**Kick-off: six-axis collaborative welding arm with its stand**

Makers of welding equipment want a six-axis collaborative arm to sell beside their own power sources and wire feeders. Their end users weld small batches and carry the robot from table to table. Plan for 600 a year. It is a middle-priced product: cost counts, but so does service far from our works.

**Work**
- Payload 5 kg at the tool face, on top of torch and holder, for seam cameras and fume nozzles. Reach 922 mm.
- 180°/s on every axis, and at least 270° of travel on each.
- The torch returns to a taught seam within 0.5 mm.
- People share its space: it stops on contact, to ISO/TS 15066.
- A 250 N sideways shove at the torch clamp does no damage.

**Place**
- It stands on bare steel tables, 10 mm thick or more, often oily. One person fixes and frees it by hand, without holes or tools.
- The stand fits in a 400 mm circle. Arm, stand and torch together weigh no more than 40 kg, so that two people can lift them.
- IP54, among spatter and grinding dust.
- The table is at the potential of the work. No welding current may return through the arm's earth.

**Interfaces**
- Tool face ISO 9409-1-50-4-M6.
- Foot: four M8 bolts and two 8 mm dowels on a 132 mm circle, as on customers' carriages.
- Air-cooled 350 A MIG torch, with a 30 mm shank and a 4 mm keyway.
- One 10 mm cable from the existing controller: 48 V, 260 W on average, CAN.
- At the tool end: an eight-pin M12 socket with 24 V at 1.5 A, a status light, and buttons for hand guiding and for recording points.

**Service**
- A technician can change any joint's drive on site, with the power off, at whatever angle the joint stopped, and also if its gear has seized.

Processes and suppliers are open.

## Design

## What full stretch asks

The reach divides into 425 mm of upper arm, 395 mm of forearm and 102 mm of wrist. At full stretch, 5 kg × 9.81 × 0.922 m puts 45 N m on the shoulder. Arm, torch and holder bring this to an estimated 134 N m. Wrist 1 sees about 14.5 N m and wrist 2 about 9.7 N m, also estimates.

At the torch clamp, 250 N acts up to 0.396 m from the port between wrists 1 and 2. That is 99 N m.

## The main choices

| Question | Taken | Rejected |
|---|---|---|
| Hold on the table | three switchable magnets, 2.7 kN each, on a 134 mm radius | one magnet of the same total pull under the foot: 8,100 N × 0.175 × 0.05 m = 71 N m against turning, less than the base drive can give |
| Drives | one in each joint, in two sizes | motors near the base with belts: a lighter forearm, but changing a joint means opening the arm |
| Gear | strain wave, hollow | planetary: 3 arcmin of play is 0.8 mm at 922 mm |
| Wires | through hollow joints, twisting | slip rings: endless turning that nobody asked for, at six sets of contacts |

The magnets resist turning with 3 × 2,700 × 0.134 × 0.175 = 190 N m on oily steel. The base reducer's peak is 157 N m. The base brake is 1 N m, or 101 N m at the joint. The shoulder's 2 N m brake would give 202 N m there and could slew the stand.

Against tipping, one magnet pulls 201 mm from the line through the other two: 543 N m. Full stretch with a 250 N push at 1.1 m asks 134 + 275 = 409 N m.

## Two joint sizes, 1,800 of each a year

| | Base, shoulder, elbow | Wrists |
|---|---|---|
| Housing | Ø116 | Ø80 |
| Reducer, rated / peak | 67 / 157 N m | 7.8 / 28 N m |
| Motor, continuous × 101 | 1.4 → 141 N m | 0.25 → 25 N m |
| Brake × 101 | 202 N m (base 101) | 30 N m |
| Estimated need | 134 N m | 14.5 N m |

These motor figures are before gear losses, so lifting at full stretch is short duty for the shoulder motor. At 180°/s the motor turns at 30 × 101 = 3,030 rpm, and the large one is wound for 3,100.

A crossed-roller bearing in each reducer carries the tilting load. Each joint has absolute encoders on motor and output. One step of the large 19-bit encoder is 0.01 mm at full reach.

## A seam that opens when the joint is dead

Screws reached by turning the joint to a window are useless once the gear has seized. So each drive is a closed unit, bolted bare to the link at its output. The other link's housing slides over it and is held from under the cap, by eleven M4 × 55 or eight M3 × 40 screws into the reducer's outer race.

The screws between drive and link sit under the reducer. They lean out 40°, so a straight key passes the race. In a wrist at 30°, the screw's axis would graze the race's edge, and the key would hit it. Sixteen M4 on Ø90 hold 16 × 3.9 kN × cos 40° × 0.15 × 45 mm = 323 N m by friction.

## Links

The upper arm is a Ø90 × 5 tube. At its drilled end, 134 N m gives about 7 MPa, so stiffness governs. Bonded flanges with eight radial screws each close its ends.

The forearm tapers from Ø80 at the wrist to Ø75 at a cast elbow. Its spigots are keyed, bonded in a 0.2 mm epoxy bed, and locked by a wire ring that springs out as they come home.

## Keeping welding current out

Foot and stand are parted by a laminate plate, bushes round the four bolts, and ceramic dowels. The plate stands 4 mm proud of the foot and is 2 mm thick, which gives a 6 mm surface path on a ledge that can be brushed. Inside the bolt holes the path over a bush's rim is only about 1 mm, but it is shut away from dirt.

A 2 mm acetal sleeve insulates the torch, and a ceramic pin in its keyway clocks it.

## Wires and tool end

Supply and CAN run from board to board through lined cable tubes, 12 and 5.5 mm clear. They are tied at every board, with the joint at mid travel. The hardest twist is wrist 3's: 175° over 155 mm. The welding hose hangs outside, as it is too thick for the joints.

The tool end holds a board, a light ring, two buttons and the M12 socket. Contact is sensed from motor current, which saves six torque sensors but feels less through gear friction. The controller has to make up for that with a monitored speed limit, which is not in the model yet: 250 mm/s at the torch wherever people can reach it, until measured contact forces allow more.

## Pieces and processes

| Pieces | Material | Process, and what it asks |
|---|---|---|
| Housings, foot, elbow | A356 | gravity die casting; draft, machined seats; sand cores in housings and elbow |
| Motor cases, front plates, arm flanges, forearm plug, tool end, torch adapter | 6061-T6 | turned, then drilled or milled |
| Output flanges | 7075-T6 | turned, drilled |
| Motor shafts, cable tubes | 42CrMo4 | turned, with ground seal tracks |
| Arm tubes | 6061-T6 | drawn tube, turned or bored |
| Torch bracket, clamp halves, cable clamp | 6061-T6 | milled from bar |
| Caps, light ring, collars | PC-ABS, PC, TPE | injection moulded |
| Cap rings | 5052-H32 | laser cut |
| Stand plates | S235 | laser cut; side plates bent and welded to the top |
| Insulating plate | phenolic laminate | milled |

Gravity dies suit these volumes. Milling the housings from solid would turn most of the metal into chips. Motors, reducers, brakes, encoders, bearings, seals, magnets and torch are bought.

## Assembly and service

1. Build, grease and run each drive on the bench, with its wires threaded.
2. Bond the arm tubes to their end pieces. Bolt each drive to its link while no housing hides the screws, and bolt the foot, with the base's drive on it, to the stand.
3. From the base outward, slide housings and drives together, drive the seam screws, and fit boards and caps.
4. Fit adapter, bracket and torch.

To change a drive, first set the arm beyond it on a service prop that can move it off along the joint's axis, at the base upward, or it falls as the seam parts. Then take off cap and board, draw the seam screws, part the seam, and undo the leaning screws. The wires through a drive stay with it; their far plug comes free under the neighbouring cap, in the foot or in the tool end. To draw it through a neighbouring housing, part that seam too.

## Check against the brief

| Target | Verdict |
|---|---|
| 5 kg at 922 mm | Lifted within peak: 134 of 157 N m. That leaves 23 N m for starts and stops, so the ramps at full stretch have to be worked out. **Missed** for reducer life at full stretch: shoulder 134 against 67 rated, wrist 1 14.5 against 7.8, wrist 2 9.7 against 7.8. The torch adapter covers the tool face, so cameras and nozzles bolt to two flats on the adapter's rim, each with two M5 threads 18 mm apart. 5 kg hung 100 mm out pulls 5 × 9.81 × 0.1 / 0.009 / 2 = 270 N on each screw, against some 6 kN of preload |
| 180°/s | **Missed** when lifting 5 kg at full stretch: 134 N m × 3.14 rad/s = 421 W before losses, against 48 V × 6.5 A = 312 W at peak. A stronger peak supply, with fuse, plugs and wires to match, has to be agreed with the controller's maker. Otherwise to be tested: 3,030 rpm is needed, the large motor is wound for 3,100, and the small one's winding must still be specified |
| 270° of travel | Met by the joints: 320° at the elbow, 350° elsewhere. **Missed** by the shoulder on a wide table, which stops it after about 220°. Its axis would have to stand 425 × sin 45° + 58 = 359 mm up, not 217 mm; the buyer must say whether a taller stand is wanted, and its weight and hold have to be worked out. **Missed** by wrist 3 with the torch on: the torch's strain relief meets wrist 2's housing, which leaves about 240° in one sweep. Held a quarter turn round, so that the blocked angle falls at the end of the travel, the torch would have 268° in welding, as wrist 1's housing is in the way too. A holder that carries it about 175 mm out, not 140 mm, would pass wrist 2's cap and give some 275°. The end of travel before wrist 1, the hose's slack and the load, about 15.1 N m on wrist 1, have to be worked out |
| 0.5 mm at the seam | To be tested |
| Contact stop | To be tested; the measured forces set the speed limit. Until then, 250 mm/s holds base and shoulder near people to 0.25 / 1.1 = 0.23 rad/s at full stretch, about 13°/s; the later limit may still keep the axes below 180°/s there |
| 250 N shove | Worst M3 port: 4 × 99 / (8 × 0.054) / cos 40° = 1.2 kN a screw, against 2.2 kN preload. In that pose the wrist gives way at about 28 / 0.266 = 105 N. Wrist 1's crossed-roller bearing takes about the same 99 N m and must be checked against its maker's limit. Whole load path to be tested |
| Hand fixing on 10 mm steel | By calculation 190 N m turning and 543 N m tipping; the grip on oily steel is to be tested. **Missed** for safe freeing: a lever can be opened with the arm stretched out, until grip sensors and lever lock are worked out |
| 400 mm circle | Met: about 330 mm |
| 40 kg | Met: about 33 kg budgeted; a sum over the pieces gives 35.5 kg |
| 48 V, 260 W average | 5.4 A, with CAN in the same 10 mm cable; to be tested |
| IP54 | Seals at every seam and cap; to be tested |
| Welding current | Insulated at foot and torch; to be tested |
| Dead joint changed on site | **Missed** until the service prop is worked out. The seam opens at any angle, but the prop has to carry up to about 21 kg and move it some 110 mm along the joint's axis |
| Tool face, foot and torch fits | Met: four M6 and a 6 mm pin hole on Ø50 with a Ø63 spigot; four M8 bolts and two 8 mm dowels on Ø132; a 30 mm sleeve bore with a 4 mm key |
| Tool socket, light, buttons | Provided; output to be tested |
| Middle price | Not costed; bought units and castings have to be priced at 600 robots a year |

The weak spots are my own trades:
- Work at full stretch costs reducer life, in exchange for slim joints. The buyer must say how often: steady work there needs larger reducers, in heavier joints, and only 4.5 kg are left to the 40 kg limit.
- Wires behind the ties bend on an estimated 2.8 to 5.6 mm radius, which is tight, so their life needs a test.
- Paint or thinner plate weakens the magnets. With them off, the arm stands free only when parked. Insulated grip sensors must block the drives unless all three hold; on a carriage, which has no magnets, a coded plug must take their place. A lock must keep the levers shut until the arm is parked or, if it is dead, propped.
- Elbow, forearm tube and plug are bonded and are replaced as one.

Open points before release, none of them in the model yet: magnet sensors and lever lock, service prop, reducer size, peak supply, monitored speed limit, longer torch holder and its quarter turn, stand height.

design.py (build123d, millimetres) builds the pieces and their assembly, and ends with product, the parts list, where each made piece names the folder of its shop programs. Its other words: bodies: what moves as one, the first standing still; joins: how the copies of a body hold; joints: a tree, each at 0 in the pose drawn; couples: gears, screws, belts and cables; cables: drawn only; order: each copy with the way it comes from, and how far; show: about six seconds of the product at work; stands: false if it is held, hung or bolted down; mounted: what a wall, door or bench holds; yearly: how many are made in a year; spec: the ratings, loads, sizes and flows of such a product; drives: what moves each axis; tools: tool points with their payload; harnesses: wires and cables with their ends, holds and runs, cut to length. Part 1 of 4:

FILE: design.py
"""Six-axis welding cobot, 5 kg and 922 mm, with a MIG torch, on a stand of three switchable magnets."""
import functools
import math
from types import SimpleNamespace
from typing import NamedTuple

from build123d import *


# ---------------------------------------------------------------- sizes

SHOULDER_H, UPPER_ARM_L, FOREARM_L, FLANGE_Z = 152, 425, 395, -100
POSE = {1: -14, 2: -89, 3: -65.5, 4: -127.5, 5: 110, 6: -8}
LIMITS = {1: (-175, 175), 2: (-265, 85), 3: (-160, 160), 4: (-265, 85), 5: (-175, 175), 6: (-175, 175)}
SPEED, PAYLOAD_KG, HAND_N = 180, 5, 250
RATIO = 101  # 200 and 202 teeth, flexspline held

# Fits and standard holes
SEAM_GAP, PILOT_PLAY, BOND_GAP, K5, LEAD_IN, PIN_ROOM = 0.5, 0.03, 0.05, 0.01, 0.5, 0.5
CENTRE_PLAY, GEAR_PLAY = 0.01, 0.02  # ground pilots, and the short turned ones that centre gear, front bearing and encoder reader
RETAINER_GAP = 0.02  # seats that centre and are held by retaining compound
PILOT_DEPTH, PILOT_L, REAM_STOCK, REAM_RUN_OUT = 3, 2.5, 0.2, 0.6
PITCH = {2: 0.4, 2.5: 0.45, 3: 0.5, 4: 0.7, 5: 0.8, 6: 1, 8: 1.25, 9: 0.75, 12: 0.75, 14: 1, 16: 1}  # fine from M9 on
CLEAR = {2: 2.4, 2.5: 2.9, 3: 3.4, 4: 4.5, 5: 5.5, 6: 6.6, 8: 9}
HEAD = {2: 3.8, 2.5: 4.5, 3: 5.5, 4: 7, 5: 8.5, 6: 10, 8: 13}  # ISO 4762
COUNTERBORE = {2: 4.2, 3: 6.2, 4: 7.8, 5: 9.5, 6: 11, 8: 14}
KEY = {2: 1.5, 2.5: 2, 3: 2.5, 4: 3, 5: 4, 6: 5, 8: 6}

# Common to all joints
CAP_RIM, CAP_WALL, CAP_EDGE, RING_T, RING_PLAY, GASKET_T, GASKET_SET, CROTCH = 1.5, 2, 1.1, 2, 0.25, 1, 0.65, 3
FLOOR_STOCK, SPLINE_PILOT, READER_T, BOARD_T, GASKET_WEB, RING_SEAT, WASHER_PRELOAD = 1, 1.5, 1, 1.6, 3.2, 1, 0.7
CORNERS, ZERO_MARK = (45, 135, 225, 315), (2, 4)
TUBE_MOUTH, LINER_WALL = 0.6, 0.5  # the cable tube's liner is flared into a chamfer at each end
PORT_SLANT, PORT_DIVISIONS, SEAT_DEPTH = 40, 8, 1  # the port screws lean out from under the reducer, so that a straight driver passes it at any angle of the joint
HOUSING_RELIEF, CASE_PLAY, HAT_RECESS, HAT_PILOT = 0.6, 1, 1.9, 1.3
CASE_ANGLES, CASE_PIN_ANGLE, POST_ANGLES = (0, 135, 225), 45, (0, 120, 240)
POST_D, POST_FOOT, POST_NOSE, POST_PRESS, READER_SCREW, RING_SCREW_M, RING_HUB = 5, (3, 4), (3.5, 0.8), 0.03, (2.5, 5), 2, 3.7
O_RING_GROOVES = {1: (1.5, 0.75), 1.5: (2, 1.15)}  # width and depth for each cord


class JointSize(SimpleNamespace):
    """One size of joint. Its frame: z along the axis toward the cap, x toward the side port, zero where they cross."""

    def __init__(self, **sizes):
        super().__init__(**sizes)
        j = self
        j.r, j.room_r = j.d / 2, j.d / 2 - j.wall
        j.mouth_z, j.top_z = SEAM_GAP - j.seam, j.cap - RING_T - CAP_RIM - GASKET_SET
        j.gear_angles = [a for a in j.race_angles if a]  # at 0 the port's wires pass, and a case screw takes the seam screw's place
        j.spline_z = j.flange_t - j.seam
        j.hat_z = j.spline_z + j.gear_l
        j.seat_z = j.hat_z + j.plate_t
        j.plate_z, j.step_z = j.seat_z + 2, j.seat_z + j.case_t
        j.hat_d = j.roller[0] + 2
        j.front_z = j.plate_z - j.front[2]
        j.washer_z = j.front_z - j.washer[2]
        j.seal_z = j.washer_z - 1.5 - j.seal[2]
        j.race_z = j.spline_z + j.spline_w + 1
        j.gap_seal_z = j.mouth_z + 0.3
        j.stack_top = j.stack_z + j.stack
        j.wall_z = j.stack_top + j.winding + j.winding_gap
        j.rear_top = j.wall_z + j.rear[2]
        j.cam_z = j.spline_z + 1.5
        j.nose_z = j.cam_z + j.cam_l - j.cam_pilot
        j.brake_top = j.floor_z + j.brake_l
        j.hub_z = j.brake_top + 0.5
        j.tail_z = j.hub_z + RING_HUB
        j.reader_z = j.floor_z + j.post_l
        j.code_z = j.reader_z - 1
        j.guide_z = j.tail_z - j.guide[2]
        j.tube_seal_z = j.guide_z - 0.5 - j.tube_seal[2]
        j.ring_z = j.tail_z + 0.4
        j.nut_z = j.code_z + 1.6 * PITCH[j.nut_m]
        j.tube_top = j.nut_z + j.nut_t + 0.3
        j.board_z = j.floor_z + j.pillar_l
        j.port_face = Plane((j.port, 0, 0), x_dir=(0, 0, 1), z_dir=(1, 0, 0))


LARGE = JointSize(
    name="Large", axes=(1, 2, 3), d=116, cap=66, port=64, seam=71, flank=26, ring_r=47.5, cap_pcd=104, cap_m=3,
    wall=3, rib_r=4.5, eye_d=5.9, floor_z=14, window=(37.5, 7), slot=(21, 19), case_d=92, case_t=6, case_screw=(3, 14), case_pin=(3, 12),
    flange_t=8, pilot_d=32, port_pcd=90, port_n=16, port_m=4, port_l=14, port_grip=7, dowel=(4, 8, 31),
    rim_t=4.5, gap_seal=(110, 113.5, 3), race_seal=(85, 93, 4), hat_ring=(90, 1.5), spline_ring=(66, 1.5),
    gear=25, rated=67, peak=157, gear_d=110, gear_l=34, hat_t=3, teeth_d=63.6, roller=(85, 3),
    gear_pcd=102, race_angles=range(0, 360, 30), gear_m=4, gear_screw_l=55,
    spline_d=85, spline_w=10, spline_pcd=77, spline_n=16, spline_l=12,
    cam_l=12.5, cam_pilot=3, cam_d=45, cam_pcd=27, cam_m=3, cam_screw_l=10, cam_grip=5, nose_d=34,
    plate_t=3, hub_d=56, front=(35, 47, 7), rear=(30, 42, 7), land=2.5, seal=(35, 47, 7), washer=(41, 0.5, 1.1), waves=5,
    stator_d=85, stack=13, stack_z=-17, winding=5.5, winding_gap=1.5, rim=2.2, gap_d=63, rotor_bore=51,
    brake_d=66, brake_l=14, brake_pcd=58, brake_m=3, brake_screw_l=20, brake_hub=(29, 26), tail_d=27,
    code_d=(30, 46), ring_screw_l=8, post_pcd=80, post_l=22,
    shaft_bore=19, tube=(18, 13), guide=(17, 23, 4), tube_seal=(17, 22, 3), nut_m=16, nut_af=19, nut_t=3,
    pillar_pcd=82, pillar_m=3, pillar_l=27, pillar_af=5.5, board_r=46.5, board_hole=(26, 12),
    plugs=("VH6", "VH5", "MR30"), plug_z=5.5, plug_l=5.5, bus_mouth=31.5, motor_mouth=(10.3, 38), tie_pitch=12, loop=(16, 12))
SMALL = JointSize(
    name="Small", axes=(4, 5, 6), d=80, cap=48, port=48, seam=54, flank=17, ring_r=31, cap_pcd=69, cap_m=2.5,
    wall=3, rib_r=3, eye_d=4.9, floor_z=6, window=(21.7, 5), slot=(10, 20), case_d=57, case_t=4.5, case_screw=(2, 12), case_pin=(3, 10),
    flange_t=6, pilot_d=18, port_pcd=54, port_n=8, port_m=3, port_l=12, port_grip=6, dowel=(3, 6, 15),
    rim_t=4.5, gap_seal=(70, 75, 3), race_seal=(50, 56, 3), hat_ring=(55, 1), spline_ring=(37, 1),
    gear=14, rated=7.8, peak=28, gear_d=70, gear_l=23.5, hat_t=2.5, teeth_d=35.6, roller=(50, 2.4),
    gear_pcd=64, race_angles=[22.5 + 45 * k for k in range(8)], gear_m=3, gear_screw_l=40,
    spline_d=50, spline_w=7, spline_pcd=44, spline_n=8, spline_l=8,
    cam_l=8, cam_pilot=2, cam_d=25, cam_pcd=15.6, cam_m=2, cam_screw_l=8, cam_grip=3.8, nose_d=19.5,
    plate_t=2.5, hub_d=32.5, front=(20, 27, 4), rear=(20, 27, 4), land=1.4, seal=(20, 28, 4), washer=(23.4, 0.3, 0.9), waves=4,
    stator_d=50, stack=8, stack_z=-15, winding=4, winding_gap=1, rim=1.6, gap_d=35, rotor_bore=26,
    brake_d=38, brake_l=11, brake_pcd=33, brake_m=2, brake_screw_l=16, brake_hub=(19.5, 17.5), tail_d=18,
    code_d=(19, 28), ring_screw_l=4, post_pcd=48, post_l=18,
    shaft_bore=11.6, tube=(11, 6.5), guide=(10, 15, 4), tube_seal=(10, 14, 3), nut_m=9, nut_af=11, nut_t=2,
    pillar_pcd=52, pillar_m=2.5, pillar_l=23, pillar_af=5, board_r=31, board_hole=(9, 10),
    plugs=("Nano-Fit 6", "Nano-Fit 6", "Nano-Fit 3"), plug_z=3.5, plug_l=7, bus_mouth=18.7, motor_mouth=(5.5, 24.8), tie_pitch=9, loop=(10, 9))
SIZE = {axis: j for j in (LARGE, SMALL) for axis in j.axes}

# Stand
STAND_H, STAND_LIFT = 65, 3
SHEET_T, SHEET_R, TOP_T, SIDE_R, TOP_R = 4, 4, 12, 90, 77
MAGNET_R, MAGNET_L, MAGNET_W, MAGNET_H, MAGNET_TOP_T, MAGNET_STEP = 134, 48, 78, 62, 12, 3
MAGNET_ANGLES, MAGNET_TOP_SCREWS = (0, 120, 240), (29, 55)
MAGNET_FACE = MAGNET_L / 2 - MAGNET_STEP
SIDE_SCREWS = [(x, z) for x in (-16, 14) for z in (15, 50)]
END_SCREWS = [(-29, 37), (29, 37)]
SIDE_SLOT, SIDE_SLOT_Y, SIDE_SLOT_Z, SIDE_HOLE, END_SLOT = (43, 10), 32.5, 41, 6, (22, 9)
LEVER_H, LEVER_D, LEVER_L, LEVER_STEM, LEVER_BUSH = 36, 20, 64, 16, (22, 5)
LEVER_HUB = (26, 15)
# The stand lies at the potential of the work. A plate, four bushes and ceramic dowels keep the welding current out of the robot's earth.
INSULATOR_D, INSULATOR_T = 157, 2  # its edge stands clear of the foot, where spatter is seen and brushed off
BOLT_BUSH, BOLT_BUSH_FLANGE, FOOT_WASHER, FOOT_NUT = (8.2, 10), (18, 2), (8.4, 16, 1.6), (8, 13, 6.8)

# Foot
FOOT_D, FOOT_RIM, FOOT_NECK, FOOT_WALL, FOOT_DRAFT = 149, 21, 70, 5.5, 2
FOOT_H, FOOT_PCD, FOOT_SEAT, FOOT_NOTCH_R = SHOULDER_H - LARGE.seam, 132, 22, 8
FOOT_DECK, CORED_HOLE, NOTCH_DEPTH = 12, 26, 13
FOOT_SLOT, FOOT_DOWEL_DEPTH = (9, 8), 9  # the foot's second dowel enters a slot
CABLE_D, CABLE_Z, CABLE_NOTCH, CABLE_ANGLE, EARTH_ANGLE = 10, 10, 13, -45, -27
CLAMP_R, CLAMP_PAD_Z, CLAMP_SIZE, CLAMP_PITCH, EARTH_SPOTS = 54, 14, (10, 28, 13), 19, [(53, side * 22) for side in (-1, 1)]

# Upper arm, elbow and forearm
ARM_D, ARM_BORE, ARM_SEAT, ARM_SPIGOT_L, ARM_FLANGE_D, ARM_FLANGE_T = 90, 80, 82, 30, 110, 9
ARM_TUBE_L = UPPER_ARM_L - 2 * (LARGE.port + ARM_FLANGE_T)
ARM_RADIAL_Z, ARM_RADIAL_ANGLES = 7, range(0, 360, 45)
COLLAR_H, COLLAR_BAND = 26, 11
ELBOW_L, ELBOW_D, ELBOW_FULLNESS = 78, 75, 3.2
FOREARM_TUBE_L = FOREARM_L - ELBOW_L - SMALL.port
ELBOW_WALL, FOREARM_BORE, FOREARM_SEAT, FOREARM_SPIGOT_L, SPIGOT_WALL, SPIGOT_GAP = 4, 67, 68, 28, 4, 0.1
KEY_PIN, KEY_PIN_Z, KEYWAY = (4, 5), 5.5, (4.1, 2.2, 8)
GLUE_BED, GLUE_LINE, LOCK_RING_Z, LOCK_WIRE, LOCK_GROOVE = (3, 20), 0.2, 23, 1.6, 1.8
# The plug's screws are driven from inside the empty housing of wrist 1: three lean toward its cap, three toward its mouth
PLUG_SPOTS, PLUG_SLANT, PLUG_M, PLUG_SCREW_L, PLUG_GRIP, PLUG_FLOOR = [(17, -17), (24, 0), (17, 17)], 30, 4, 16, 7, 13

# Tool end, in the frame of J6; its face is ISO 9409-1-50-4-M6
TOOL_D, LIGHT_Z, LIGHT_H, LIGHT_BED, TOOL_END_Z = 80, -66, 4.5, 0.25, -94
ISO_SPIGOT, ISO_RECESS, ISO_PCD, ISO_THREAD_L, ISO_PIN = 63, 31.5, 50, 12.5, 6
TOOL_SPIGOT, TOOL_ROOM, TOOL_ROOF_Z, TOOL_SEAT_Z, TOOL_WINDOW, TOOL_PCD = 74, 56, -62, -72, 24, 65
TOOL_SPACER = (2.7, 5, 1.5)  # holds the board off the metal
TOOL_BOARD_Z = TOOL_SEAT_Z + TOOL_SPACER[2]
TOOL_POCKET, TOOL_FLOOR_Z, TOOL_BOARD_PCD, TOOL_PIN_ANGLE = (62, 19), -90, 44, 59
BUTTON_Z, BUTTON_ANGLES, BUTTON_SEAT_R, BUTTON_L = -79.5, (0, 90), 38, 13
SOCKET_Z, SOCKET_ANGLE, SOCKET_SEAT_R, SOCKET_L = -81.5, 180, 38.5, 11

# Torch and its holder, in the frame of J6
ADAPTER_D, ADAPTER_Z, BRACKET_W, BRACKET_PAD = 78, -121, 30, 12
MOUNT_FLAT, MOUNT_Z, MOUNT_PITCH = 36, -111, 18  # two flats on the adapter's rim take cameras and fume nozzles
TORCH_X, CLAMP_TOP, CLAMP_H, CLAMP_W, CLAMP_BORE, CLAMP_GAP = 140, -222, 47, 52, 34, 1
SADDLE_L, CLAMP_CAP_L, CLAMP_FLAT, CLAMP_SCREWS = 29, 24, 24, (40, 26)
TORCH_D, SLEEVE_FLANGE = 30, (44, 5)
TORCH_KEY, TORCH_KEY_SEAT, SLEEVE_SLIT = (4, 12), 7, 5  # a ceramic pin through the sleeve's slit clocks the torch
NECK_D, NECK_L, NECK_R, NECK_BEND, NECK_END, NOZZLE_L = 18, 176, 60, 30, 55, 62
NECK_CUFF, NOZZLE_GROOVE_Z = (22.5, 18), 24
FERRULE_Z, BOOT_Z, BOOT_TOP = 56, 64, 225
HOSE_D, HOSE_CORE, WRAP_PITCH, WRAP_SLANT = 21, 18, 19, 9
HOSE_PATH = [(0, 0, BOOT_TOP), (3, -2, 250), (4, -4, 272), (-4, -5, 290), (-25, -6, 299), (-62, -7, 296)]


# ---------------------------------------------------------------- modelling helpers

def polar(r, angle):
    return r * math.cos(math.radians(angle)), r * math.sin(math.radians(angle))


def bolt_circle(pcd, angles):
    """Spots on a circle: at the given angles, or a number of them that straddle the x axis."""
    if isinstance(angles, int):
        angles = [(k + 0.5) * 360 / angles for k in range(angles)]
    return [polar(pcd / 2, a) for a in angles]


def above(z):
    return Plane.XY.offset(z)


def below(z):
    """A face that looks down; its y runs against the piece's."""
    return Plane((0, 0, z), x_dir=(1, 0, 0), z_dir=(0, 0, -1))


def radial(r, angle, z):
    return Plane((*polar(r, angle), z), x_dir=(0, 0, 1), z_dir=(*polar(1, angle), 0))


def chamfered(corners):
    """The points of a closed outline; a third number at a corner is its chamfer."""
    points = []
    for k, corner in enumerate(corners):
        if len(corner) == 2:
            points.append(tuple(corner))
            continue
        for other in (corners[k - 1], corners[(k + 1) % len(corners)]):
            share = corner[2] / math.dist(corner[:2], other[:2])
            points.append(tuple(a + (b - a) * share for a, b in zip(corner[:2], other[:2])))
    return points


def section(corners):
    """Half a section (r, z) in the XZ plane, to be revolved."""
    return Face(Wire.make_polygon([(r, 0, z) for r, z in chamfered(corners)]))


def band(bore, outside, z0, z1):
    return section([(bore / 2, z0), (outside / 2, z0), (outside / 2, z1), (bore / 2, z1)])


class Holes(NamedTuple):
    """Like holes that start from one face. kind: through, flat, reamed, tapped or tapped through."""
    face: Plane
    spots: list
    d: float
    depth: float
    kind: str = "through"

    def places(self, z=0):
        return [self.face.location * Pos(x, y, z) for x, y in self.spots]

    def threads(self):
        return [{"male": False, "d": self.d, "pitch": PITCH[self.d], "from": list(a.position), "to": list(b.position)}
                for a, b in zip(self.places(), self.places(-self.depth))]


def drill(*patterns):
    """Cuts hole patterns into the part that is being built."""
    for p in patterns:
        r = p.d / 2
        wall = [(r, 0), (r, -p.depth), (0, -p.depth)]
        if p.kind == "tapped":  # the core hole runs two pitches past the thread
            core, floor = r - PITCH[p.d] / 2, -p.depth - 2 * PITCH[p.d]
            wall[2:] = [(core, -p.depth), (core, floor), (0, floor)]
        if p.kind == "reamed":
            core, floor = r - REAM_STOCK / 2, -p.depth - REAM_RUN_OUT
            wall[2:] = [(core, -p.depth), (core, floor), (0, floor)]
        cutter = Solid.revolve(section([(0, 0), *wall]), 360, Axis.Z)
        add([place * cutter for place in p.places()], mode=Mode.SUBTRACT)


def port_dowel(j, face):
    pin, length, r = j.dowel
    return {"port dowel": Holes(face, [(-r, 0)], pin, length / 2, "reamed")}


def slanted(axes, d, start, end, kind="through"):
    """One hole on each of these axes, from one height on it down to another."""
    return [Holes(Plane(axis * Pos(0, 0, start)), [(0, 0)], d, start - end, kind) for axis in axes]


def port_axes(j, face):
    """The port screws' axes, each from where it crosses the face that they clamp. In a large joint they stand in parallel pairs."""
    count = j.port_n // PORT_DIVISIONS
    spots = bolt_circle(j.port_pcd, [(k - (count - 1) / 2) * 360 / j.port_n for k in range(count)])
    return [face.location * Rot(0, 0, (k + 0.5) * 360 / PORT_DIVISIONS) * Pos(*spot, 0) * Rot(0, PORT_SLANT, 0) for k in range(PORT_DIVISIONS) for spot in spots]


def port_screws(j, face):
    return [axis * Pos(0, 0, j.port_grip) for axis in port_axes(j, face)]


def port_threads(j, face):
    """What any piece offers to a joint's output flange, beside pilot bore and dowel hole."""
    return slanted(port_axes(j, face), j.port_m, j.port_m / 2, j.port_grip - j.port_l - 1.6 * PITCH[j.port_m], "tapped")


def port_seats(j, face):
    """Head seats and clearance holes in a flange that lies on this face."""
    axes = port_axes(j, face)
    return [*slanted(axes, COUNTERBORE[j.port_m], j.port_grip + j.port_m, j.port_grip, "flat"), *slanted(axes, CLEAR[j.port_m], j.port_grip, -j.port_m / 2)]


def seat_cone_r(j, height):
    """A flange's back is a cone, square to the port screws."""
    out, up = polar(j.port_grip + SEAT_DEPTH, 90 - PORT_SLANT)
    return round(j.port_pcd / 2 + out + (up - height) / math.tan(math.radians(PORT_SLANT)), 1)


def o_ring_groove(ring, face):
    bore, cord = ring
    width, depth = O_RING_GROOVES[cord]
    return face * Solid.revolve(band(bore + cord - width, bore + cord + width, -depth, 0), 360, Axis.Z)


def o_ring_place(ring, face):
    return face.location * Pos(0, 0, -O_RING_GROOVES[ring[1]][1] / 2)


def zero_marks(face, d, angles):
    """Half-round nicks in a rim, by which a joint is set to zero."""
    return Holes(face, bolt_circle(d, angles), *ZERO_MARK, "flat")


def pilot_bore(j):
    r = j.pilot_d / 2
    return Solid.revolve(section([(0, 0), (r + LEAD_IN, 0), (r, -LEAD_IN), (r, -PILOT_DEPTH), (0, -PILOT_DEPTH)]), 360, Axis.Z)


# ---------------------------------------------------------------- made pieces of a joint

def tee_skin(j, stock=0):
    """Barrel and side port of one diameter, blended tightly in the crotch and widely on the flanks."""
    r, flank, slope = j.r, j.flank, (j.r + CROTCH - j.flank) / j.r
    far = flank + 2 * r * slope
    with BuildPart() as barrel:
        with BuildSketch(above(j.mouth_z - stock)):
            Circle(r)
        extrude(amount=j.top_z - j.mouth_z + 2 * stock)
        with BuildSketch(Plane.XZ):
            Polygon((0, flank), (0, -flank), (2 * r, -far), (2 * r, far), align=None)
        extrude(amount=2 * r, both=True, mode=Mode.SUBTRACT)
    with BuildPart() as neck:
        with BuildSketch(Plane.YZ):
            Circle(r)
        extrude(amount=j.port + stock)
        with BuildSketch(Plane.XZ):
            Polygon((flank, 0), (far, -2 * r), (far, 2 * r), align=None)
        extrude(amount=2 * r, both=True, mode=Mode.INTERSECT)
    faces = [*barrel.faces().filter_by(GeomType.CYLINDER), *barrel.faces().filter_by(Axis.Z),
             *neck.faces().filter_by(GeomType.CYLINDER), *neck.faces().filter_by(Axis.X)]
    arc = [1, math.sqrt(0.5), 1]  # weights of a quarter circle
    for y in (r, -r):
        for up in (1, -1):
            net = [[(x, v, up * (x + w)), (x, v, up * x), (x + w, v, up * x)] for x, v, w in ((r, 0, CROTCH), (r, y, CROTCH), (0, y, flank))]
            faces.append(Face.make_bezier_surface(net, [[a * b for b in arc] for a in arc]))
        sides = [Edge.make_bezier((0, y, z), (0, y, 0), (flank, y, 0), weights=arc) for z in (flank, -flank)]
        faces.append(Face(Wire([*sides, Edge.make_line((0, y, flank), (0, y, -flank))])))
    return Solid(Shell(faces))


def room_outline(j, inset=0):
    """The room under the cap, with four ribs for the cap's screws."""
    with BuildSketch() as room:
        Circle(j.room_r - inset)
        with PolarLocations(j.cap_pcd / 2 + 5, 4, start_angle=45):
            SlotCenterToCenter(10, 2 * (j.rib_r + inset), mode=Mode.SUBTRACT)
        fillet([v for v in room.vertices() if abs(v.Y) > 1 and math.hypot(v.X, v.Y) > j.room_r - inset - 0.01], 1)
    return room.sketch


def housing_bore(j):
    """From the mouth inward: the gap seal's seat, a relief past the reducer, the short seat of the motor case's flange, its step, and room for the case."""
    gear, relief, case = j.gear_d / 2, (j.gear_d + HOUSING_RELIEF) / 2, (j.case_d + CASE_PLAY) / 2
    seal, seal_top, seat = j.gap_seal[1] / 2, j.gap_seal_z + j.gap_seal[2], j.step_z - PILOT_DEPTH
    return [(seal + 0.3, j.mouth_z), (seal, j.gap_seal_z), (seal, seal_top), (relief, seal_top, LEAD_IN), (relief, seat - 1), (gear, seat), (gear, j.step_z),
            (case, j.step_z, LEAD_IN), (case, j.floor_z + 2)]


def cable_slot(j):
    """In the port's face: the wires' way from its middle to the room under the cap. Their plug passes it while the housing is empty."""
    length = j.floor_z + 9
    with BuildSketch(j.port_face) as slot:
        SlotCenterPoint((length / 2, 0), (length, 0), j.slot[0])
    return slot.sketch


def plug_axes(face, side):
    """The three plug screws on the cap's side (1) or the mouth's (-1)."""
    return [face.location * Pos(side * x, y, 0) * Rot(0, 180 - side * PLUG_SLANT, 0) for x, y in PLUG_SPOTS]


def plug_seats(j):
    """Their head seats in a small housing, by side and number."""
    return {side: {f"head seat {k}": seat for k, seat in enumerate(slanted(plug_axes(j.port_face, side), COUNTERBORE[PLUG_M], PLUG_GRIP + 18, PLUG_GRIP, "flat"), 1)}
            for side in (1, -1) if j is SMALL}


def plug_screw_holes(j):
    """Drilled from the port's face."""
    return slanted([axis * Rot(180, 0, 0) for side in plug_seats(j) for axis in plug_axes(j.port_face, side)], CLEAR[PLUG_M], PLUG_M / 2, -PLUG_GRIP)


def side_port_holes(j):
    return {**port_dowel(j, j.port_face), "zero marks": zero_marks(j.port_face, j.d, (-90, 0, 90))}


def on_gear_circle(j, face, angles, *hole):
    return Holes(face, [(x, y * face.z_dir.Z) for x, y in bolt_circle(j.gear_pcd, angles)], *hole)


def housing_holes(j):
    return {
        "cap screws": Holes(above(j.top_z), bolt_circle(j.cap_pcd, CORNERS), j.cap_m, 6.5, "tapped"),
        "screw seats": on_gear_circle(j, above(j.floor_z + FLOOR_STOCK), j.gear_angles, COUNTERBORE[j.gear_m], FLOOR_STOCK, "flat"),
        "seam screws": on_gear_circle(j, above(j.floor_z), j.gear_angles, CLEAR[j.gear_m], j.floor_z - j.step_z),
        "case dowel": on_gear_circle(j, below(j.step_z), [CASE_PIN_ANGLE], j.case_pin[0] + 0.1, 4.5, "flat"),
        "mouth marks": zero_marks(below(j.mouth_z), j.d + 1, (180, 270)),
        **side_port_holes(j)}


def housing(j):
    """The shell that slides over a joint's drive. Its seam is closed by screws from under the cap."""
    with BuildPart() as part:
        add(tee_skin(j))
        revolve(section([(0, j.mouth_z), *housing_bore(j), (0, j.floor_z + 2)]), Axis.Z, mode=Mode.SUBTRACT)
        extrude(above(j.floor_z + FLOOR_STOCK) * room_outline(j), amount=j.cap, mode=Mode.SUBTRACT)
        add(j.port_face * pilot_bore(j), mode=Mode.SUBTRACT)
        extrude(cable_slot(j), amount=-j.slot[1], mode=Mode.SUBTRACT)
        drill(*housing_holes(j).values(), *port_threads(j, j.port_face))
        drill(*[seat for seats in plug_seats(j).values() for seat in seats.values()], *plug_screw_holes(j))
    return part.part


def motor_case_holes(j):
    back, flange, wall, m = above(j.floor_z), below(j.seat_z), j.floor_z - j.wall_z, j.case_screw[0]
    return {
        "brake screws": Holes(back, bolt_circle(j.brake_pcd, POST_ANGLES), j.brake_m, wall, "tapped through"),
        "posts": Holes(back, bolt_circle(j.post_pcd, POST_ANGLES), POST_FOOT[0], POST_FOOT[1] + PIN_ROOM, "reamed"),
        "pillars": Holes(back, bolt_circle(j.pillar_pcd, CORNERS), j.pillar_m, 2 * j.pillar_m + 0.5, "tapped"),
        "motor leads": Holes(back, [(0, j.window[0])], j.window[1], wall),
        "seam screws": on_gear_circle(j, flange, j.gear_angles, j.gear_m + 0.4, j.case_t),
        "case screw heads": on_gear_circle(j, above(j.step_z), CASE_ANGLES, COUNTERBORE[m], m + 0.3, "flat"),
        "case screws": on_gear_circle(j, flange, CASE_ANGLES, CLEAR[m], j.case_t),
        "dowel": on_gear_circle(j, flange, [CASE_PIN_ANGLE], j.case_pin[0], j.case_t, "reamed through")}


def motor_case_outline(j):
    """Outside from the back to the flange; then inside: the seats of stator and rear bearing, and the brake's pilot."""
    body, flange, stator, coil, rear = j.case_d / 2, (j.gear_d - 2 * PILOT_PLAY) / 2, (j.stator_d + BOND_GAP) / 2, j.stator_d / 2 - j.rim + 1, j.rear[1] / 2
    return [(body, j.floor_z, LEAD_IN), (body, j.step_z), (flange, j.step_z, LEAD_IN), (flange, j.seat_z, 0.3), (stator, j.seat_z, 0.3), (stator, j.stack_top),
            (coil, j.stack_top), (coil, j.wall_z), (rear, j.wall_z, LEAD_IN), (rear, j.rear_top), (rear - j.land, j.rear_top), (rear - j.land, j.floor_z)]


def motor_case(j):
    with BuildPart() as part:
        revolve(section(motor_case_outline(j)), Axis.Z)
        drill(*motor_case_holes(j).values())
    return part.part


def reader_post_outline(j):
    """Its foot is pressed into the motor case, and its nose locates the encoder's reader."""
    foot, nose, top = (POST_FOOT[0] + POST_PRESS) / 2, (POST_NOSE[0] - GEAR_PLAY) / 2, j.post_l + POST_NOSE[1]
    return [(0, -POST_FOOT[1]), (foot, -POST_FOOT[1], 0.3), (foot, 0), (POST_D / 2, 0), (POST_D / 2, j.post_l), (nose, j.post_l), (nose, top, 0.2), (0, top)]


def reader_post_thread(j):
    return Holes(above(j.post_l + POST_NOSE[1]), [(0, 0)], READER_SCREW[0], READER_SCREW[1] + 1, "tapped")


def reader_post(j):
    with BuildPart() as part:
        revolve(section(reader_post_outline(j)), Axis.Z)
        drill(reader_post_thread(j))
    return part.part


def spline_spots(j):
    """Midway between the port screws."""
    return bolt_circle(j.spline_pcd, [k * 360 / j.spline_n for k in range(j.spline_n)])


def output_flange_holes(j):
    front = below(-j.seam)
    return {"spline screw heads": Holes(front, spline_spots(j), COUNTERBORE[j.gear_m], j.gear_m + 0.3, "flat"),
            "spline screws": Holes(front, spline_spots(j), CLEAR[j.gear_m], j.flange_t),
            "dowel": Holes(front, [(-j.dowel[2], 0)], j.dowel[0], j.dowel[1] / 2 + PIN_ROOM, "reamed")}


def output_flange_outline(j):
    """The port screws bear on its conical back, outside the grease. The gap seal runs on the rim."""
    bore, pilot, rim = j.guide[0] / 2, (j.pilot_d - PILOT_PLAY) / 2, j.gap_seal[0] / 2
    nose, rim_z, top = -j.seam - PILOT_L, j.rim_t - j.seam, j.spline_z + SPLINE_PILOT
    return [(bore, nose), (pilot, nose, LEAD_IN), (pilot, -j.seam), (rim, -j.seam, 0.3), (rim, rim_z, LEAD_IN), (seat_cone_r(j, j.rim_t), rim_z),
            (seat_cone_r(j, top + j.seam), top), (j.spline_d / 2, top, LEAD_IN), (j.spline_d / 2, j.spline_z), (bore, j.spline_z, 0.3)]


def output_flange(j):
    with BuildPart() as part:
        revolve(section(output_flange_outline(j)), Axis.Z)
        add(o_ring_groove(j.spline_ring, above(j.spline_z)), mode=Mode.SUBTRACT)
        drill(*output_flange_holes(j).values(), *port_seats(j, above(-j.seam)))
    return part.part


def front_plate_holes(j):
    face = below(j.hat_z)
    return {"seam screws": on_gear_circle(j, face, j.gear_angles, CLEAR[j.gear_m], j.plate_t),
            "case screws": on_gear_circle(j, face, CASE_ANGLES, CLEAR[j.case_screw[0]], j.plate_t),
            "case dowel": on_gear_circle(j, face, [CASE_PIN_ANGLE], j.case_pin[0] + 0.1, j.plate_t)}


def front_plate_outline(j):
    """Seal seat, hub, the flexspline's pilot, a free rim, the short pilot in the motor case, the sliding seat of the front bearing, and the wave washer's land."""
    rim, boss, land = j.gear_d / 2 - 0.1, (j.stator_d + BOND_GAP - PILOT_PLAY) / 2, j.washer[0] / 2 - 0.5
    seal, front, seal_top, hat = j.seal[1] / 2, (j.front[1] + GEAR_PLAY) / 2, j.seal_z + j.seal[2], (j.hat_d - GEAR_PLAY) / 2
    return [(seal, j.seal_z, LEAD_IN), (j.hub_d / 2, j.seal_z, LEAD_IN), (j.hub_d / 2, j.hat_z - HAT_PILOT), (hat, j.hat_z - HAT_PILOT, 0.3),
            (hat, j.hat_z), (rim, j.hat_z), (rim, j.seat_z, 0.3),
            (boss, j.seat_z), (boss, j.plate_z, 0.3), (front, j.plate_z, LEAD_IN), (front, j.washer_z), (land, j.washer_z),
            (land, seal_top), (seal, seal_top)]


def front_plate(j):
    with BuildPart() as part:
        revolve(section(front_plate_outline(j)), Axis.Z)
        add(o_ring_groove(j.hat_ring, below(j.hat_z)), mode=Mode.SUBTRACT)
        drill(*front_plate_holes(j).values())
    return part.part


def shaft_outline(j):
    """From the nose to the tail: cam pilot, seal and front bearing, rotor, rear bearing, brake hub, encoder ring."""
    nose, front, rear, rotor = (j.nose_d - CENTRE_PLAY) / 2, (j.front[0] + K5) / 2, (j.rear[0] + K5) / 2, (j.rotor_bore - BOND_GAP) / 2
    hub, tail, step, collar = (j.brake_hub[0] - BOND_GAP) / 2, (j.tail_d - PILOT_PLAY) / 2, j.nose_z + j.cam_pilot + 0.5, j.stack_z - 2
    return [(nose, j.nose_z, 0.3), (nose, step), (front, step + 1.5), (front, j.plate_z), (front + 1, j.plate_z), (front + 1, collar - 1.5),
            (rotor + 1.5, collar - 1.5), (rotor + 1.5, collar), (rotor, collar), (rotor, j.stack_top + 2, LEAD_IN), (rear + 1, j.stack_top + 2),
            (rear + 1, j.wall_z), (rear, j.wall_z), (rear, j.rear_top), (hub, j.rear_top + 1), (hub, j.hub_z, 0.2),
            (tail, j.hub_z), (tail, j.tail_z, 0.3)]


def shaft_holes(j):
    return {"cam screws": Holes(below(j.nose_z), bolt_circle(j.cam_pcd, CORNERS), j.cam_m, j.cam_screw_l - j.cam_grip + 1, "tapped")}


def shaft_inside(j):
    """From the tail inward: the seats of the cable tube's bearing and of its seal."""
    guide, seal = (j.guide[1] + RETAINER_GAP) / 2, j.tube_seal[1] / 2
    return [(guide, j.tail_z, 0.3), (guide, j.guide_z), (seal, j.guide_z, 0.15), (seal, j.tube_seal_z), (j.shaft_bore / 2, j.tube_seal_z)]


def motor_shaft(j):
    with BuildPart() as part:
        revolve(section([(j.shaft_bore / 2, j.nose_z), *shaft_outline(j), *shaft_inside(j)]), Axis.Z)
        with BuildSketch(above(j.floor_z)):  # two flats drive the brake disc and take the encoder ring's set screws
            with GridLocations(j.brake_hub[1] - BOND_GAP + 10, 0, 2, 1):
                Rectangle(10, j.rear[0])
        extrude(amount=j.cap, mode=Mode.SUBTRACT)
        drill(*shaft_holes(j).values())
    return part.part


def cable_tube_outline(j):
    """Bonded seat in the output flange, the journal of seal and bearing, and the threaded seat of the output encoder's ring."""
    root, r, journal, seat, run_z = (j.guide[0] - BOND_GAP) / 2, j.tube[0] / 2, (j.guide[0] - CENTRE_PLAY) / 2, j.nut_m / 2, j.tube_seal_z - 2
    return [(root, -j.seam - PILOT_L, 0.3), (root, j.spline_z), (r, j.spline_z), (r, run_z), (journal, run_z), (journal, j.ring_z, 0.2), (seat, j.ring_z),
            (seat, j.tube_top, 0.3)]


def thread_relief_d(j):
    return j.nut_m - 1.4 * PITCH[j.nut_m]


def cable_tube(j):
    with BuildPart() as part:
        revolve(section([(j.tube[1] / 2, -j.seam - PILOT_L, TUBE_MOUTH), *cable_tube_outline(j), (j.tube[1] / 2, j.tube_top, TUBE_MOUTH)]), Axis.Z)
        revolve(band(thread_relief_d(j), j.tube[0], j.code_z, j.nut_z), Axis.Z, mode=Mode.SUBTRACT)
    return part.part


def liner_flare(j, end, way):
    """One end of the liner, as it lies in the cable tube's chamfer: from the outside round to the inside."""
    r, root, (lip, _) = j.tube[1] / 2, end - way * TUBE_MOUTH, polar(LINER_WALL, 45)
    return [(r, root), (r + TUBE_MOUTH, end), (r + TUBE_MOUTH - lip, end + way * lip), (r - LINER_WALL, root + way * (2 * lip - LINER_WALL))]


def tube_liner(j):
    """PTFE tube that keeps the wires off the turning steel."""
    with BuildPart() as part:
        revolve(section(liner_flare(j, j.tube_top, 1) + liner_flare(j, -j.seam - PILOT_L, -1)[::-1]), Axis.Z)
    return part.part


def cap(j):
    """Its rim lies on z = 0."""
    top, boss, edge = CAP_RIM + RING_T, j.ring_r - RING_PLAY, j.r - CAP_EDGE
    with BuildPart() as part:
        revolve(section([(0, top - CAP_WALL), (boss - 1.8, top - CAP_WALL), (boss - 1.2, 0), (j.r, 0), (j.r - 0.05, top), (edge + 0.05, top),
                         (edge, CAP_RIM), (boss, CAP_RIM), (boss - 0.1, top), (0, top)]), Axis.Z)
        lip = section([(j.room_r - 1.8, 0), (j.room_r - 1.7, -1.8), (j.room_r - 0.8, -1.8), (j.room_r - 0.5, 0)])
        for angle in range(-25, 335, 90):  # four lips centre it in the housing
            revolve(lip.rotate(Axis.Z, angle), Axis.Z, 50)
        with PolarLocations(j.cap_pcd / 2, 4, start_angle=45):  # four stops set the gasket's squeeze
            Cylinder(j.eye_d / 2, GASKET_SET, align=(Align.CENTER, Align.CENTER, Align.MAX))
            Hole(CLEAR[j.cap_m] / 2)
    return part.part


def cap_ring_blank(j):
    with BuildSketch() as blank:
        Circle(j.r - CAP_EDGE - RING_PLAY)
        Circle(j.ring_r, mode=Mode.SUBTRACT)
        with PolarLocations(j.cap_pcd / 2, 4, start_angle=45):
            Circle(CLEAR[j.cap_m] / 2, mode=Mode.SUBTRACT)
    return blank.sketch


def cap_ring_holes(j):
    return {"screw heads": Holes(above(RING_T), bolt_circle(j.cap_pcd, CORNERS), 2 * j.cap_m + 0.2, RING_T - RING_SEAT, "flat")}


def cap_ring(j):
    """It lies in the cap's channel and spreads the four screws' grip over the gasket."""
    with BuildPart() as part:
        extrude(cap_ring_blank(j), amount=RING_T)
        drill(*cap_ring_holes(j).values())
    return part.part


def gasket(j):
    with BuildPart() as part:
        with BuildSketch():
            Circle(j.r)
            Circle(j.room_r - 0.2, mode=Mode.SUBTRACT)
            with PolarLocations(j.cap_pcd / 2, 4, start_angle=45):
                Circle(j.eye_d / 2 + GASKET_WEB)
                Circle(j.eye_d / 2, mode=Mode.SUBTRACT)
            Circle(j.r, mode=Mode.INTERSECT)
        extrude(amount=GASKET_T)
    return part.part


TIE_HOLE, PEG_HOLE, PEG_PITCH, PEG_BACK = 2.6, 1.6, 5, 3.2  # the pegs are those of a Molex Nano-Fit header
BUS_NETS, BRANCH_NET = ["+48V", "GND", "CAN_H", "CAN_L", "+48V_SAFE"], "+48V_FUSED"
MOTOR_NETS, BRAKE_NETS = ["PHASE_U", "PHASE_V", "PHASE_W"], ["+48V_SAFE", "BRAKE"]
ENCODER_NETS = ["+3V3", "GND", "ENC_CLK", "ENC_DATA", "CS_MOTOR", "CS_OUTPUT"]


def drive_sockets(j):
    """The headers J1 to J5 of a drive board: series, nets, the middle of the mouth, and the way it looks."""
    tube, port, motor = j.plugs
    return {"tube": (tube, [*BUS_NETS, BRANCH_NET], (-j.bus_mouth, 0), 180), "port": (port, BUS_NETS, (j.bus_mouth, 0), 0),
            "motor": (motor, MOTOR_NETS, j.motor_mouth, 0), "brake": ("PH2", BRAKE_NETS, (5, 3 - j.board_r), 270),
            "encoder": ("SH6", ENCODER_NETS, (-4, 3 - j.board_r), 270)}


def tie_bridges(j):
    """Behind each bus plug a pair of holes takes a cable tie, so that no pull or twist reaches the contacts."""
    return dict(zip(("port", "tube"), bolt_circle(2 * j.board_r - 5.6, (0, 180))))


def drive_board(j):
    with BuildPart() as part:
        with BuildSketch():
            Circle(j.board_r)
            RectangleRounded(*j.board_hole, 2, mode=Mode.SUBTRACT)  # the bus plug passes
            with PolarLocations(j.pillar_pcd / 2, 4, start_angle=45):
                Circle(j.pillar_m / 2 + 0.1, mode=Mode.SUBTRACT)
            with Locations(*tie_bridges(j).values()), GridLocations(0, j.tie_pitch, 1, 2):
                Circle(TIE_HOLE / 2, mode=Mode.SUBTRACT)
            for series, _, (x, y), heading in drive_sockets(j).values():
                if "Nano-Fit" in series:
                    with Locations((x - polar(PEG_BACK, heading)[0], y)), GridLocations(0, PEG_PITCH, 1, 2):
                        Circle(PEG_HOLE / 2, mode=Mode.SUBTRACT)
        extrude(amount=BOARD_T)
    return part.part


def make_large_housing():
    return housing(LARGE)


def make_small_housing():
    return housing(SMALL)


def make_large_motor_case():
    return motor_case(LARGE)


def make_small_motor_case():
    return motor_case(SMALL)


def make_large_reader_post():
    return reader_post(LARGE)


def make_small_reader_post():
    return reader_post(SMALL)


def make_large_tube_liner():
    return tube_liner(LARGE)


def make_small_tube_liner():
    return tube_liner(SMALL)


def make_large_output_flange():
    return output_flange(LARGE)


def make_small_output_flange():
    return output_flange(SMALL)


def make_large_front_plate():
    return front_plate(LARGE)


def make_small_front_plate():
    return front_plate(SMALL)


def make_large_motor_shaft():
    return motor_shaft(LARGE)


def make_small_motor_shaft():
    return motor_shaft(SMALL)


def make_large_cable_tube():
    return cable_tube(LARGE)


def make_small_cable_tube():
    return cable_tube(SMALL)


def make_large_cap():
    return cap(LARGE)


def make_small_cap():
    return cap(SMALL)


def make_large_cap_ring():
    return cap_ring(LARGE)


def make_small_cap_ring():
    return cap_ring(SMALL)


def make_large_gasket():
    return gasket(LARGE)


def make_small_gasket():
    return gasket(SMALL)


def make_large_drive_board():
    return drive_board(LARGE)


def make_small_drive_board():
    return drive_board(SMALL)


# ---------------------------------------------------------------- stand and foot

SIDE_BEND = 30
SIDE_OFFSET = MAGNET_W / 2 + SHEET_T
SIDE_KNEE = (SIDE_R - SIDE_OFFSET * math.cos(math.radians(SIDE_BEND))) / math.sin(math.radians(SIDE_BEND))  # along a magnet's radius
SIDE_END = MAGNET_R + MAGNET_FACE + SHEET_T


def side_wing(hand):
    """The outer face of a side plate's wing: x along its magnet's radius."""
    way = 90 - SIDE_BEND
    return Plane((*polar(SIDE_OFFSET, hand * (way - 90)), 0), x_dir=(*polar(1, hand * way), 0), z_dir=(*polar(1, hand * (way - 90)), 0))


def make_side_plate():
    inner_knee = SIDE_KNEE - SHEET_T * math.tan(math.radians(SIDE_BEND / 2))
    wing = [(SIDE_KNEE, 0), (SIDE_END, 0), (SIDE_END, -SHEET_T), (inner_knee, -SHEET_T)]
    half = [tuple(side_wing(1).from_local_coords((x, 0, t)))[:2] for x, t in wing]
    with BuildPart() as part:
        with BuildSketch(above(STAND_LIFT)) as plan:
            Polygon(*half, *[(x, -y) for x, y in reversed(half)], align=None)
            fillet(plan.vertices().group_by(Axis.X)[0], SHEET_R + SHEET_T)
            fillet(plan.vertices().filter_by_position(Axis.X, SIDE_R - 0.01, SIDE_R + 0.01), SHEET_R)
        extrude(amount=MAGNET_H - STAND_LIFT)
        with BuildSketch(Plane.YZ.offset(SIDE_R)):
            with Locations((SIDE_SLOT_Y, SIDE_SLOT_Z), (-SIDE_SLOT_Y, SIDE_SLOT_Z)):
                SlotOverall(*SIDE_SLOT)
            with Locations((0, SIDE_SLOT_Z)):
                Circle(SIDE_HOLE / 2)
        extrude(amount=-SHEET_T, mode=Mode.SUBTRACT)
        for hand in (1, -1):
            drill(Holes(side_wing(hand), [(MAGNET_R + x, hand * z) for x, z in SIDE_SCREWS], CLEAR[6], SHEET_T))
    return part.part


def make_end_plate():
    with BuildPart() as part:
        with BuildSketch():
            with Locations((0, (MAGNET_H + STAND_LIFT) / 2)):
                RectangleRounded(MAGNET_W - 0.6, MAGNET_H - STAND_LIFT, 2)
            with Locations((0, SIDE_SLOT_Z)):
                SlotOverall(*END_SLOT, rotation=90, mode=Mode.SUBTRACT)
            with Locations(*END_SCREWS):
                Circle(CLEAR[6] / 2, mode=Mode.SUBTRACT)
        extrude(amount=SHEET_T)
    return part.part


TOP_PLATE_HOLES = {"foot bolts": Holes(above(TOP_T), bolt_circle(FOOT_PCD, (0, 90, 180, 270)), BOLT_BUSH[1] + 0.2, TOP_T),
                   "dowels": Holes(above(TOP_T), bolt_circle(FOOT_PCD, (45, 225)), 8, 8, "reamed")}


def top_plate_outline():
    with BuildSketch() as plan:
        RegularPolygon(SIDE_R - SHEET_T, 3, major_radius=False)
        RegularPolygon(TOP_R, 3, major_radius=False, rotation=60, mode=Mode.INTERSECT)
        fillet(plan.vertices(), 3)
    return plan.sketch


def make_top_plate():
    with BuildPart() as part:
        extrude(top_plate_outline(), amount=TOP_T)
        drill(*TOP_PLATE_HOLES.values())
    return part.part


INSULATOR_HOLES = {"bolts and dowels": Holes(above(INSULATOR_T), [spot for holes in TOP_PLATE_HOLES.values() for spot in holes.spots], CLEAR[8], INSULATOR_T + 0.2, "flat")}


def make_insulating_plate():
    with BuildPart() as part:
        with BuildSketch():
            Circle(INSULATOR_D / 2)
        extrude(amount=INSULATOR_T)
        drill(*INSULATOR_HOLES.values())
    return part.part


CLAMP_PAD = Plane((0, 0, CLAMP_PAD_Z), x_dir=(*polar(1, CABLE_ANGLE), 0), z_dir=(0, 0, -1))
FOOT_PINS = [(x, -y) for x, y in TOP_PLATE_HOLES["dowels"].spots]
FOOT_HOLES = {
    "bolt seats": Holes(above(FOOT_SEAT + 1), TOP_PLATE_HOLES["foot bolts"].spots, COUNTERBORE[8], 1, "flat"),
    "bolts": Holes(below(0), TOP_PLATE_HOLES["foot bolts"].spots, CLEAR[8], FOOT_SEAT + 1),
    "dowels": Holes(below(0), FOOT_PINS[:1], 8, FOOT_DOWEL_DEPTH, "reamed"),
    "clamp screws": Holes(CLAMP_PAD, [(CLAMP_R, CLAMP_PITCH / 2), (CLAMP_R, -CLAMP_PITCH / 2), *EARTH_SPOTS], 4, 9, "tapped"),
    "zero mark": zero_marks(above(FOOT_H), LARGE.d, [0]),
    "earth screw": Holes(radial(FOOT_D / 2, EARTH_ANGLE, CABLE_Z), [(0, 0)], 4, 8, "tapped through"),
    **port_dowel(LARGE, above(FOOT_H))}


def foot_notch(z, grow):
    """A rounded V about a foot bolt, open to the outside."""
    r, flare = FOOT_NOTCH_R + grow, 42
    with BuildSketch(above(z)) as notch:
        apex = FOOT_PCD / 2 - r / math.sin(math.radians(flare))
        wide = (FOOT_D / 2 + 10 - apex) * math.tan(math.radians(flare))
        Polygon((apex, 0), (FOOT_D / 2 + 10, -wide), (FOOT_D / 2 + 10, wide), align=None)
        fillet(notch.vertices().sort_by(Axis.X)[0], r)
    return notch.sketch

def foot_casting(stock=0):
    lean, r, roof = math.tan(math.radians(FOOT_DRAFT)), FOOT_D / 2, FOOT_H - FOOT_DECK
    with BuildPart() as room:
        revolve(section([(0, -stock), (r - FOOT_WALL + stock * lean, -stock), (r - FOOT_WALL - FOOT_RIM * lean, FOOT_RIM), (LARGE.r - 9, roof, 3),
                         (CORED_HOLE / 2 + 0.6, roof, 1), (CORED_HOLE / 2 - stock * 0.05, FOOT_H + stock), (0, FOOT_H + stock)]), Axis.Z)
        boss = loft([foot_notch(-5, 4), foot_notch(roof, 4 + (roof + 5) * lean)], mode=Mode.PRIVATE)
        with PolarLocations(0, 4):  # metal round the bolt pockets
            add(boss, mode=Mode.SUBTRACT)
        with BuildSketch(above(-5)):  # dowel bosses
            with PolarLocations(FOOT_PCD / 2 + 4, 2, start_angle=45):
                SlotCenterToCenter(8, 15)
        extrude(amount=roof, taper=-FOOT_DRAFT, mode=Mode.SUBTRACT)
        with BuildSketch(CLAMP_PAD):  # pad for the cable clamp and the lugs of earth and screen
            with Locations((CLAMP_R + 9, 0)):
                RectangleRounded(30, 56, 5)
        extrude(amount=FOOT_H, dir=(0, 0, 1), taper=-FOOT_DRAFT, mode=Mode.SUBTRACT)
    with BuildPart() as part:
        revolve(section([(0, -stock), (r + stock * lean, -stock), (r - FOOT_RIM * lean, FOOT_RIM), (LARGE.r + (FOOT_H - FOOT_NECK) * lean, FOOT_NECK),
                         (LARGE.r - stock * lean, FOOT_H + stock), (0, FOOT_H + stock)]), Axis.Z)
        fillet(part.edges().filter_by(GeomType.CIRCLE).filter_by_position(Axis.Z, FOOT_NECK - 1, FOOT_NECK + 1), 15)
        pocket = loft([foot_notch(FOOT_SEAT + 1, -0.8), foot_notch(FOOT_H, 0)], mode=Mode.PRIVATE)
        with PolarLocations(0, 4):
            add(pocket, mode=Mode.SUBTRACT)
        add(room.part, mode=Mode.SUBTRACT)
    return part.part


def cable_notch(grow=0):
    with BuildSketch() as arch:
        SlotCenterToCenter(2 * CABLE_Z, CABLE_NOTCH + 2 * grow, rotation=90)
        split(bisect_by=Plane.ZX)
    return arch.sketch


def make_foot():
    with BuildPart() as part:
        add(foot_casting())
        add(above(FOOT_H) * pilot_bore(LARGE), mode=Mode.SUBTRACT)
        extrude(Rot(0, 0, CABLE_ANGLE) * (Plane.YZ.offset(FOOT_D / 2) * cable_notch()), amount=-NOTCH_DEPTH, mode=Mode.SUBTRACT)
        drill(*FOOT_HOLES.values(), *port_threads(LARGE, above(FOOT_H)))
        extrude(dowel_slot(FOOT_HOLES, FOOT_PINS, FOOT_SLOT), amount=-FOOT_DOWEL_DEPTH, mode=Mode.SUBTRACT)
    return part.part


CABLE_CLAMP_HOLES = {name: Holes(above(CLAMP_SIZE[2]), [(0, CLAMP_PITCH / 2), (0, -CLAMP_PITCH / 2)], *hole)
                     for name, hole in (("screws", (CLEAR[4], CLAMP_SIZE[2])), ("screw heads", (COUNTERBORE[4], 4.5, "flat")))}
CABLE_SQUEEZE = 2  # the arch leaves the cable 88% of its section


def make_cable_clamp():
    """A saddle whose feet lie on z = 0."""
    length, width, height = CLAMP_SIZE
    with BuildPart() as part:
        with BuildSketch(Plane.YZ):
            Rectangle(width, height, align=(Align.CENTER, Align.MIN))
            SlotCenterToCenter(CABLE_D - 2 * CABLE_SQUEEZE, CABLE_D, rotation=90, mode=Mode.SUBTRACT)
        extrude(amount=length / 2, both=True)
        drill(*CABLE_CLAMP_HOLES.values())
    return part.part


# ---------------------------------------------------------------- upper arm, elbow, forearm

ARM_FLANGE_HOLES = {"dowel": Holes(below(0), [(-LARGE.dowel[2], 0)], LARGE.dowel[0], LARGE.dowel[1] / 2 + PIN_ROOM, "reamed")}
ARM_SPIGOT_HOLES = [Holes(radial(ARM_SEAT / 2, a, ARM_FLANGE_T + ARM_RADIAL_Z), [(0, 0)], 4, 7, "tapped through") for a in ARM_RADIAL_ANGLES]
ARM_TUBE_HOLES = [Holes(radial(ARM_D / 2, a, z), [(0, 0)], 4.2, 5) for z in (ARM_RADIAL_Z, ARM_TUBE_L - ARM_RADIAL_Z) for a in ARM_RADIAL_ANGLES]
ARM_CUP, ARM_FLOOR, ARM_HOLE, PLUG_HOLE = 70, 7, 24, 13


def arm_flange_outline():
    pilot, spigot, top = (LARGE.pilot_d - PILOT_PLAY) / 2, (ARM_SEAT - SPIGOT_GAP) / 2, ARM_FLANGE_T + ARM_SPIGOT_L
    return [(ARM_HOLE / 2, -PILOT_L, 1), (pilot, -PILOT_L, LEAD_IN), (pilot, 0), (ARM_FLANGE_D / 2, 0, LEAD_IN), (ARM_FLANGE_D / 2, LARGE.rim_t, LEAD_IN),
            (seat_cone_r(LARGE, LARGE.rim_t), LARGE.rim_t), (seat_cone_r(LARGE, ARM_FLANGE_T), ARM_FLANGE_T), (spigot, ARM_FLANGE_T), (spigot, top, 1),
            (ARM_CUP / 2, top, 1), (ARM_CUP / 2, ARM_FLOOR), (ARM_HOLE / 2, ARM_FLOOR, 1)]


def make_arm_flange():
    with BuildPart() as part:
        revolve(section(arm_flange_outline()), Axis.Z)
        drill(*ARM_FLANGE_HOLES.values(), *ARM_SPIGOT_HOLES, *port_seats(LARGE, Plane.XY))
    return part.part


def tube_seat(bore, seat, depth, lead_in=LEAD_IN):
    """One end of a link tube's inside, from the end face inward."""
    return [(seat / 2 + lead_in, 0), (seat / 2, lead_in), (seat / 2, depth + 1), (bore / 2, depth + 2)]


def upper_arm_tube_outline():
    seat = tube_seat(ARM_BORE, ARM_SEAT, ARM_SPIGOT_L)
    return [(ARM_D / 2, 0), (ARM_D / 2, ARM_TUBE_L), *[(r, ARM_TUBE_L - z) for r, z in seat], *reversed(seat)]


def make_upper_arm_tube():
    with BuildPart() as part:
        revolve(section(upper_arm_tube_outline()), Axis.Z)
        drill(*ARM_TUBE_HOLES)
    return part.part


COLLAR_OUTSIDE = [(LARGE.r, 0), (LARGE.r - 0.3, COLLAR_BAND), (ARM_D / 2 + 2, COLLAR_H)]
COLLAR_LIP = 0.98 * ARM_D / 2  # stretched by 2% on the tube, along which a hand slides it
COLLAR_INSIDE = [(COLLAR_LIP - 0.05, COLLAR_H), (COLLAR_LIP, COLLAR_H - 1.8), (ARM_FLANGE_D / 2 + 0.1, COLLAR_BAND - 0.8), (ARM_FLANGE_D / 2 + 0.3, 0)]


def make_collar():
    with BuildPart() as part:
        revolve(section(COLLAR_OUTSIDE + COLLAR_INSIDE), Axis.Z)
    return part.part


ELBOW_FACE = Plane((0, -LARGE.port, 0), x_dir=(1, 0, 0), z_dir=(0, -1, 0))
ELBOW_END = Plane((ELBOW_L, 0, 0), x_dir=(0, 1, 0), z_dir=(1, 0, 0))
KEY_PIN_HOLE = Holes(radial(FOREARM_SEAT / 2, 0, KEY_PIN_Z), [(0, 0)], KEY_PIN[0], KEY_PIN[1] - 1.5, "reamed")
ELBOW_HOLES = {**port_dowel(LARGE, ELBOW_FACE), "zero mark": zero_marks(ELBOW_FACE, LARGE.d, [0]),
               "key pin": KEY_PIN_HOLE._replace(face=Plane(ELBOW_END.location * KEY_PIN_HOLE.face.location), depth=SPIGOT_WALL + 0.5, kind="reamed through")}

# Both spigots of the forearm: a bed for the epoxy between two lands, and the groove of a wire ring that springs out into the tube as it comes home
LOCK_SPAN = (LOCK_RING_Z - LOCK_GROOVE / 2, LOCK_RING_Z + LOCK_GROOVE / 2)
SPIGOT_GROOVES = {"glue bed": (FOREARM_SEAT - 2 * GLUE_LINE, GLUE_BED), "ring groove": (FOREARM_SEAT - 2 * LOCK_WIRE - 0.2, LOCK_SPAN)}
FOREARM_GROOVES = [[FOREARM_TUBE_L - z for z in LOCK_SPAN], LOCK_SPAN]


def spigot_grooves():
    return [Solid.revolve(band(root, ELBOW_D, *span), 360, Axis.Z) for root, span in SPIGOT_GROOVES.values()]


def elbow_body(first_wall=0, last_wall=0):
    """Oval sections that fan through a quarter turn, from J3's seam to the forearm."""
    ovals = []
    for angle in range(0, 91, 15):
        c, s = polar(1, angle)
        inner = Vector(ELBOW_L - (ELBOW_L - LARGE.r) * c, (LARGE.port - ELBOW_D / 2) * s - LARGE.port)
        bulge = (abs(c) ** ELBOW_FULLNESS + s ** ELBOW_FULLNESS) ** (-1 / ELBOW_FULLNESS)  # the back is a superellipse
        outer = Vector(ELBOW_L - (ELBOW_L + LARGE.r) * c * bulge, (LARGE.port + ELBOW_D / 2) * s * bulge - LARGE.port)
        across, wall = (outer - inner).normalized(), first_wall + (last_wall - first_wall) * s ** 8
        high = ELBOW_D / 2 + (LARGE.r - ELBOW_D / 2) * c ** 2
        plane = Plane((inner + outer) / 2, x_dir=across, z_dir=across.cross(Vector(0, 0, 1)))
        wide = round((outer - inner).length / 2 - wall, 4)
        ovals.append(Wire([Edge.make_ellipse(wide, min(high - wall, wide), plane)]))
    return Solid.make_loft(ovals)
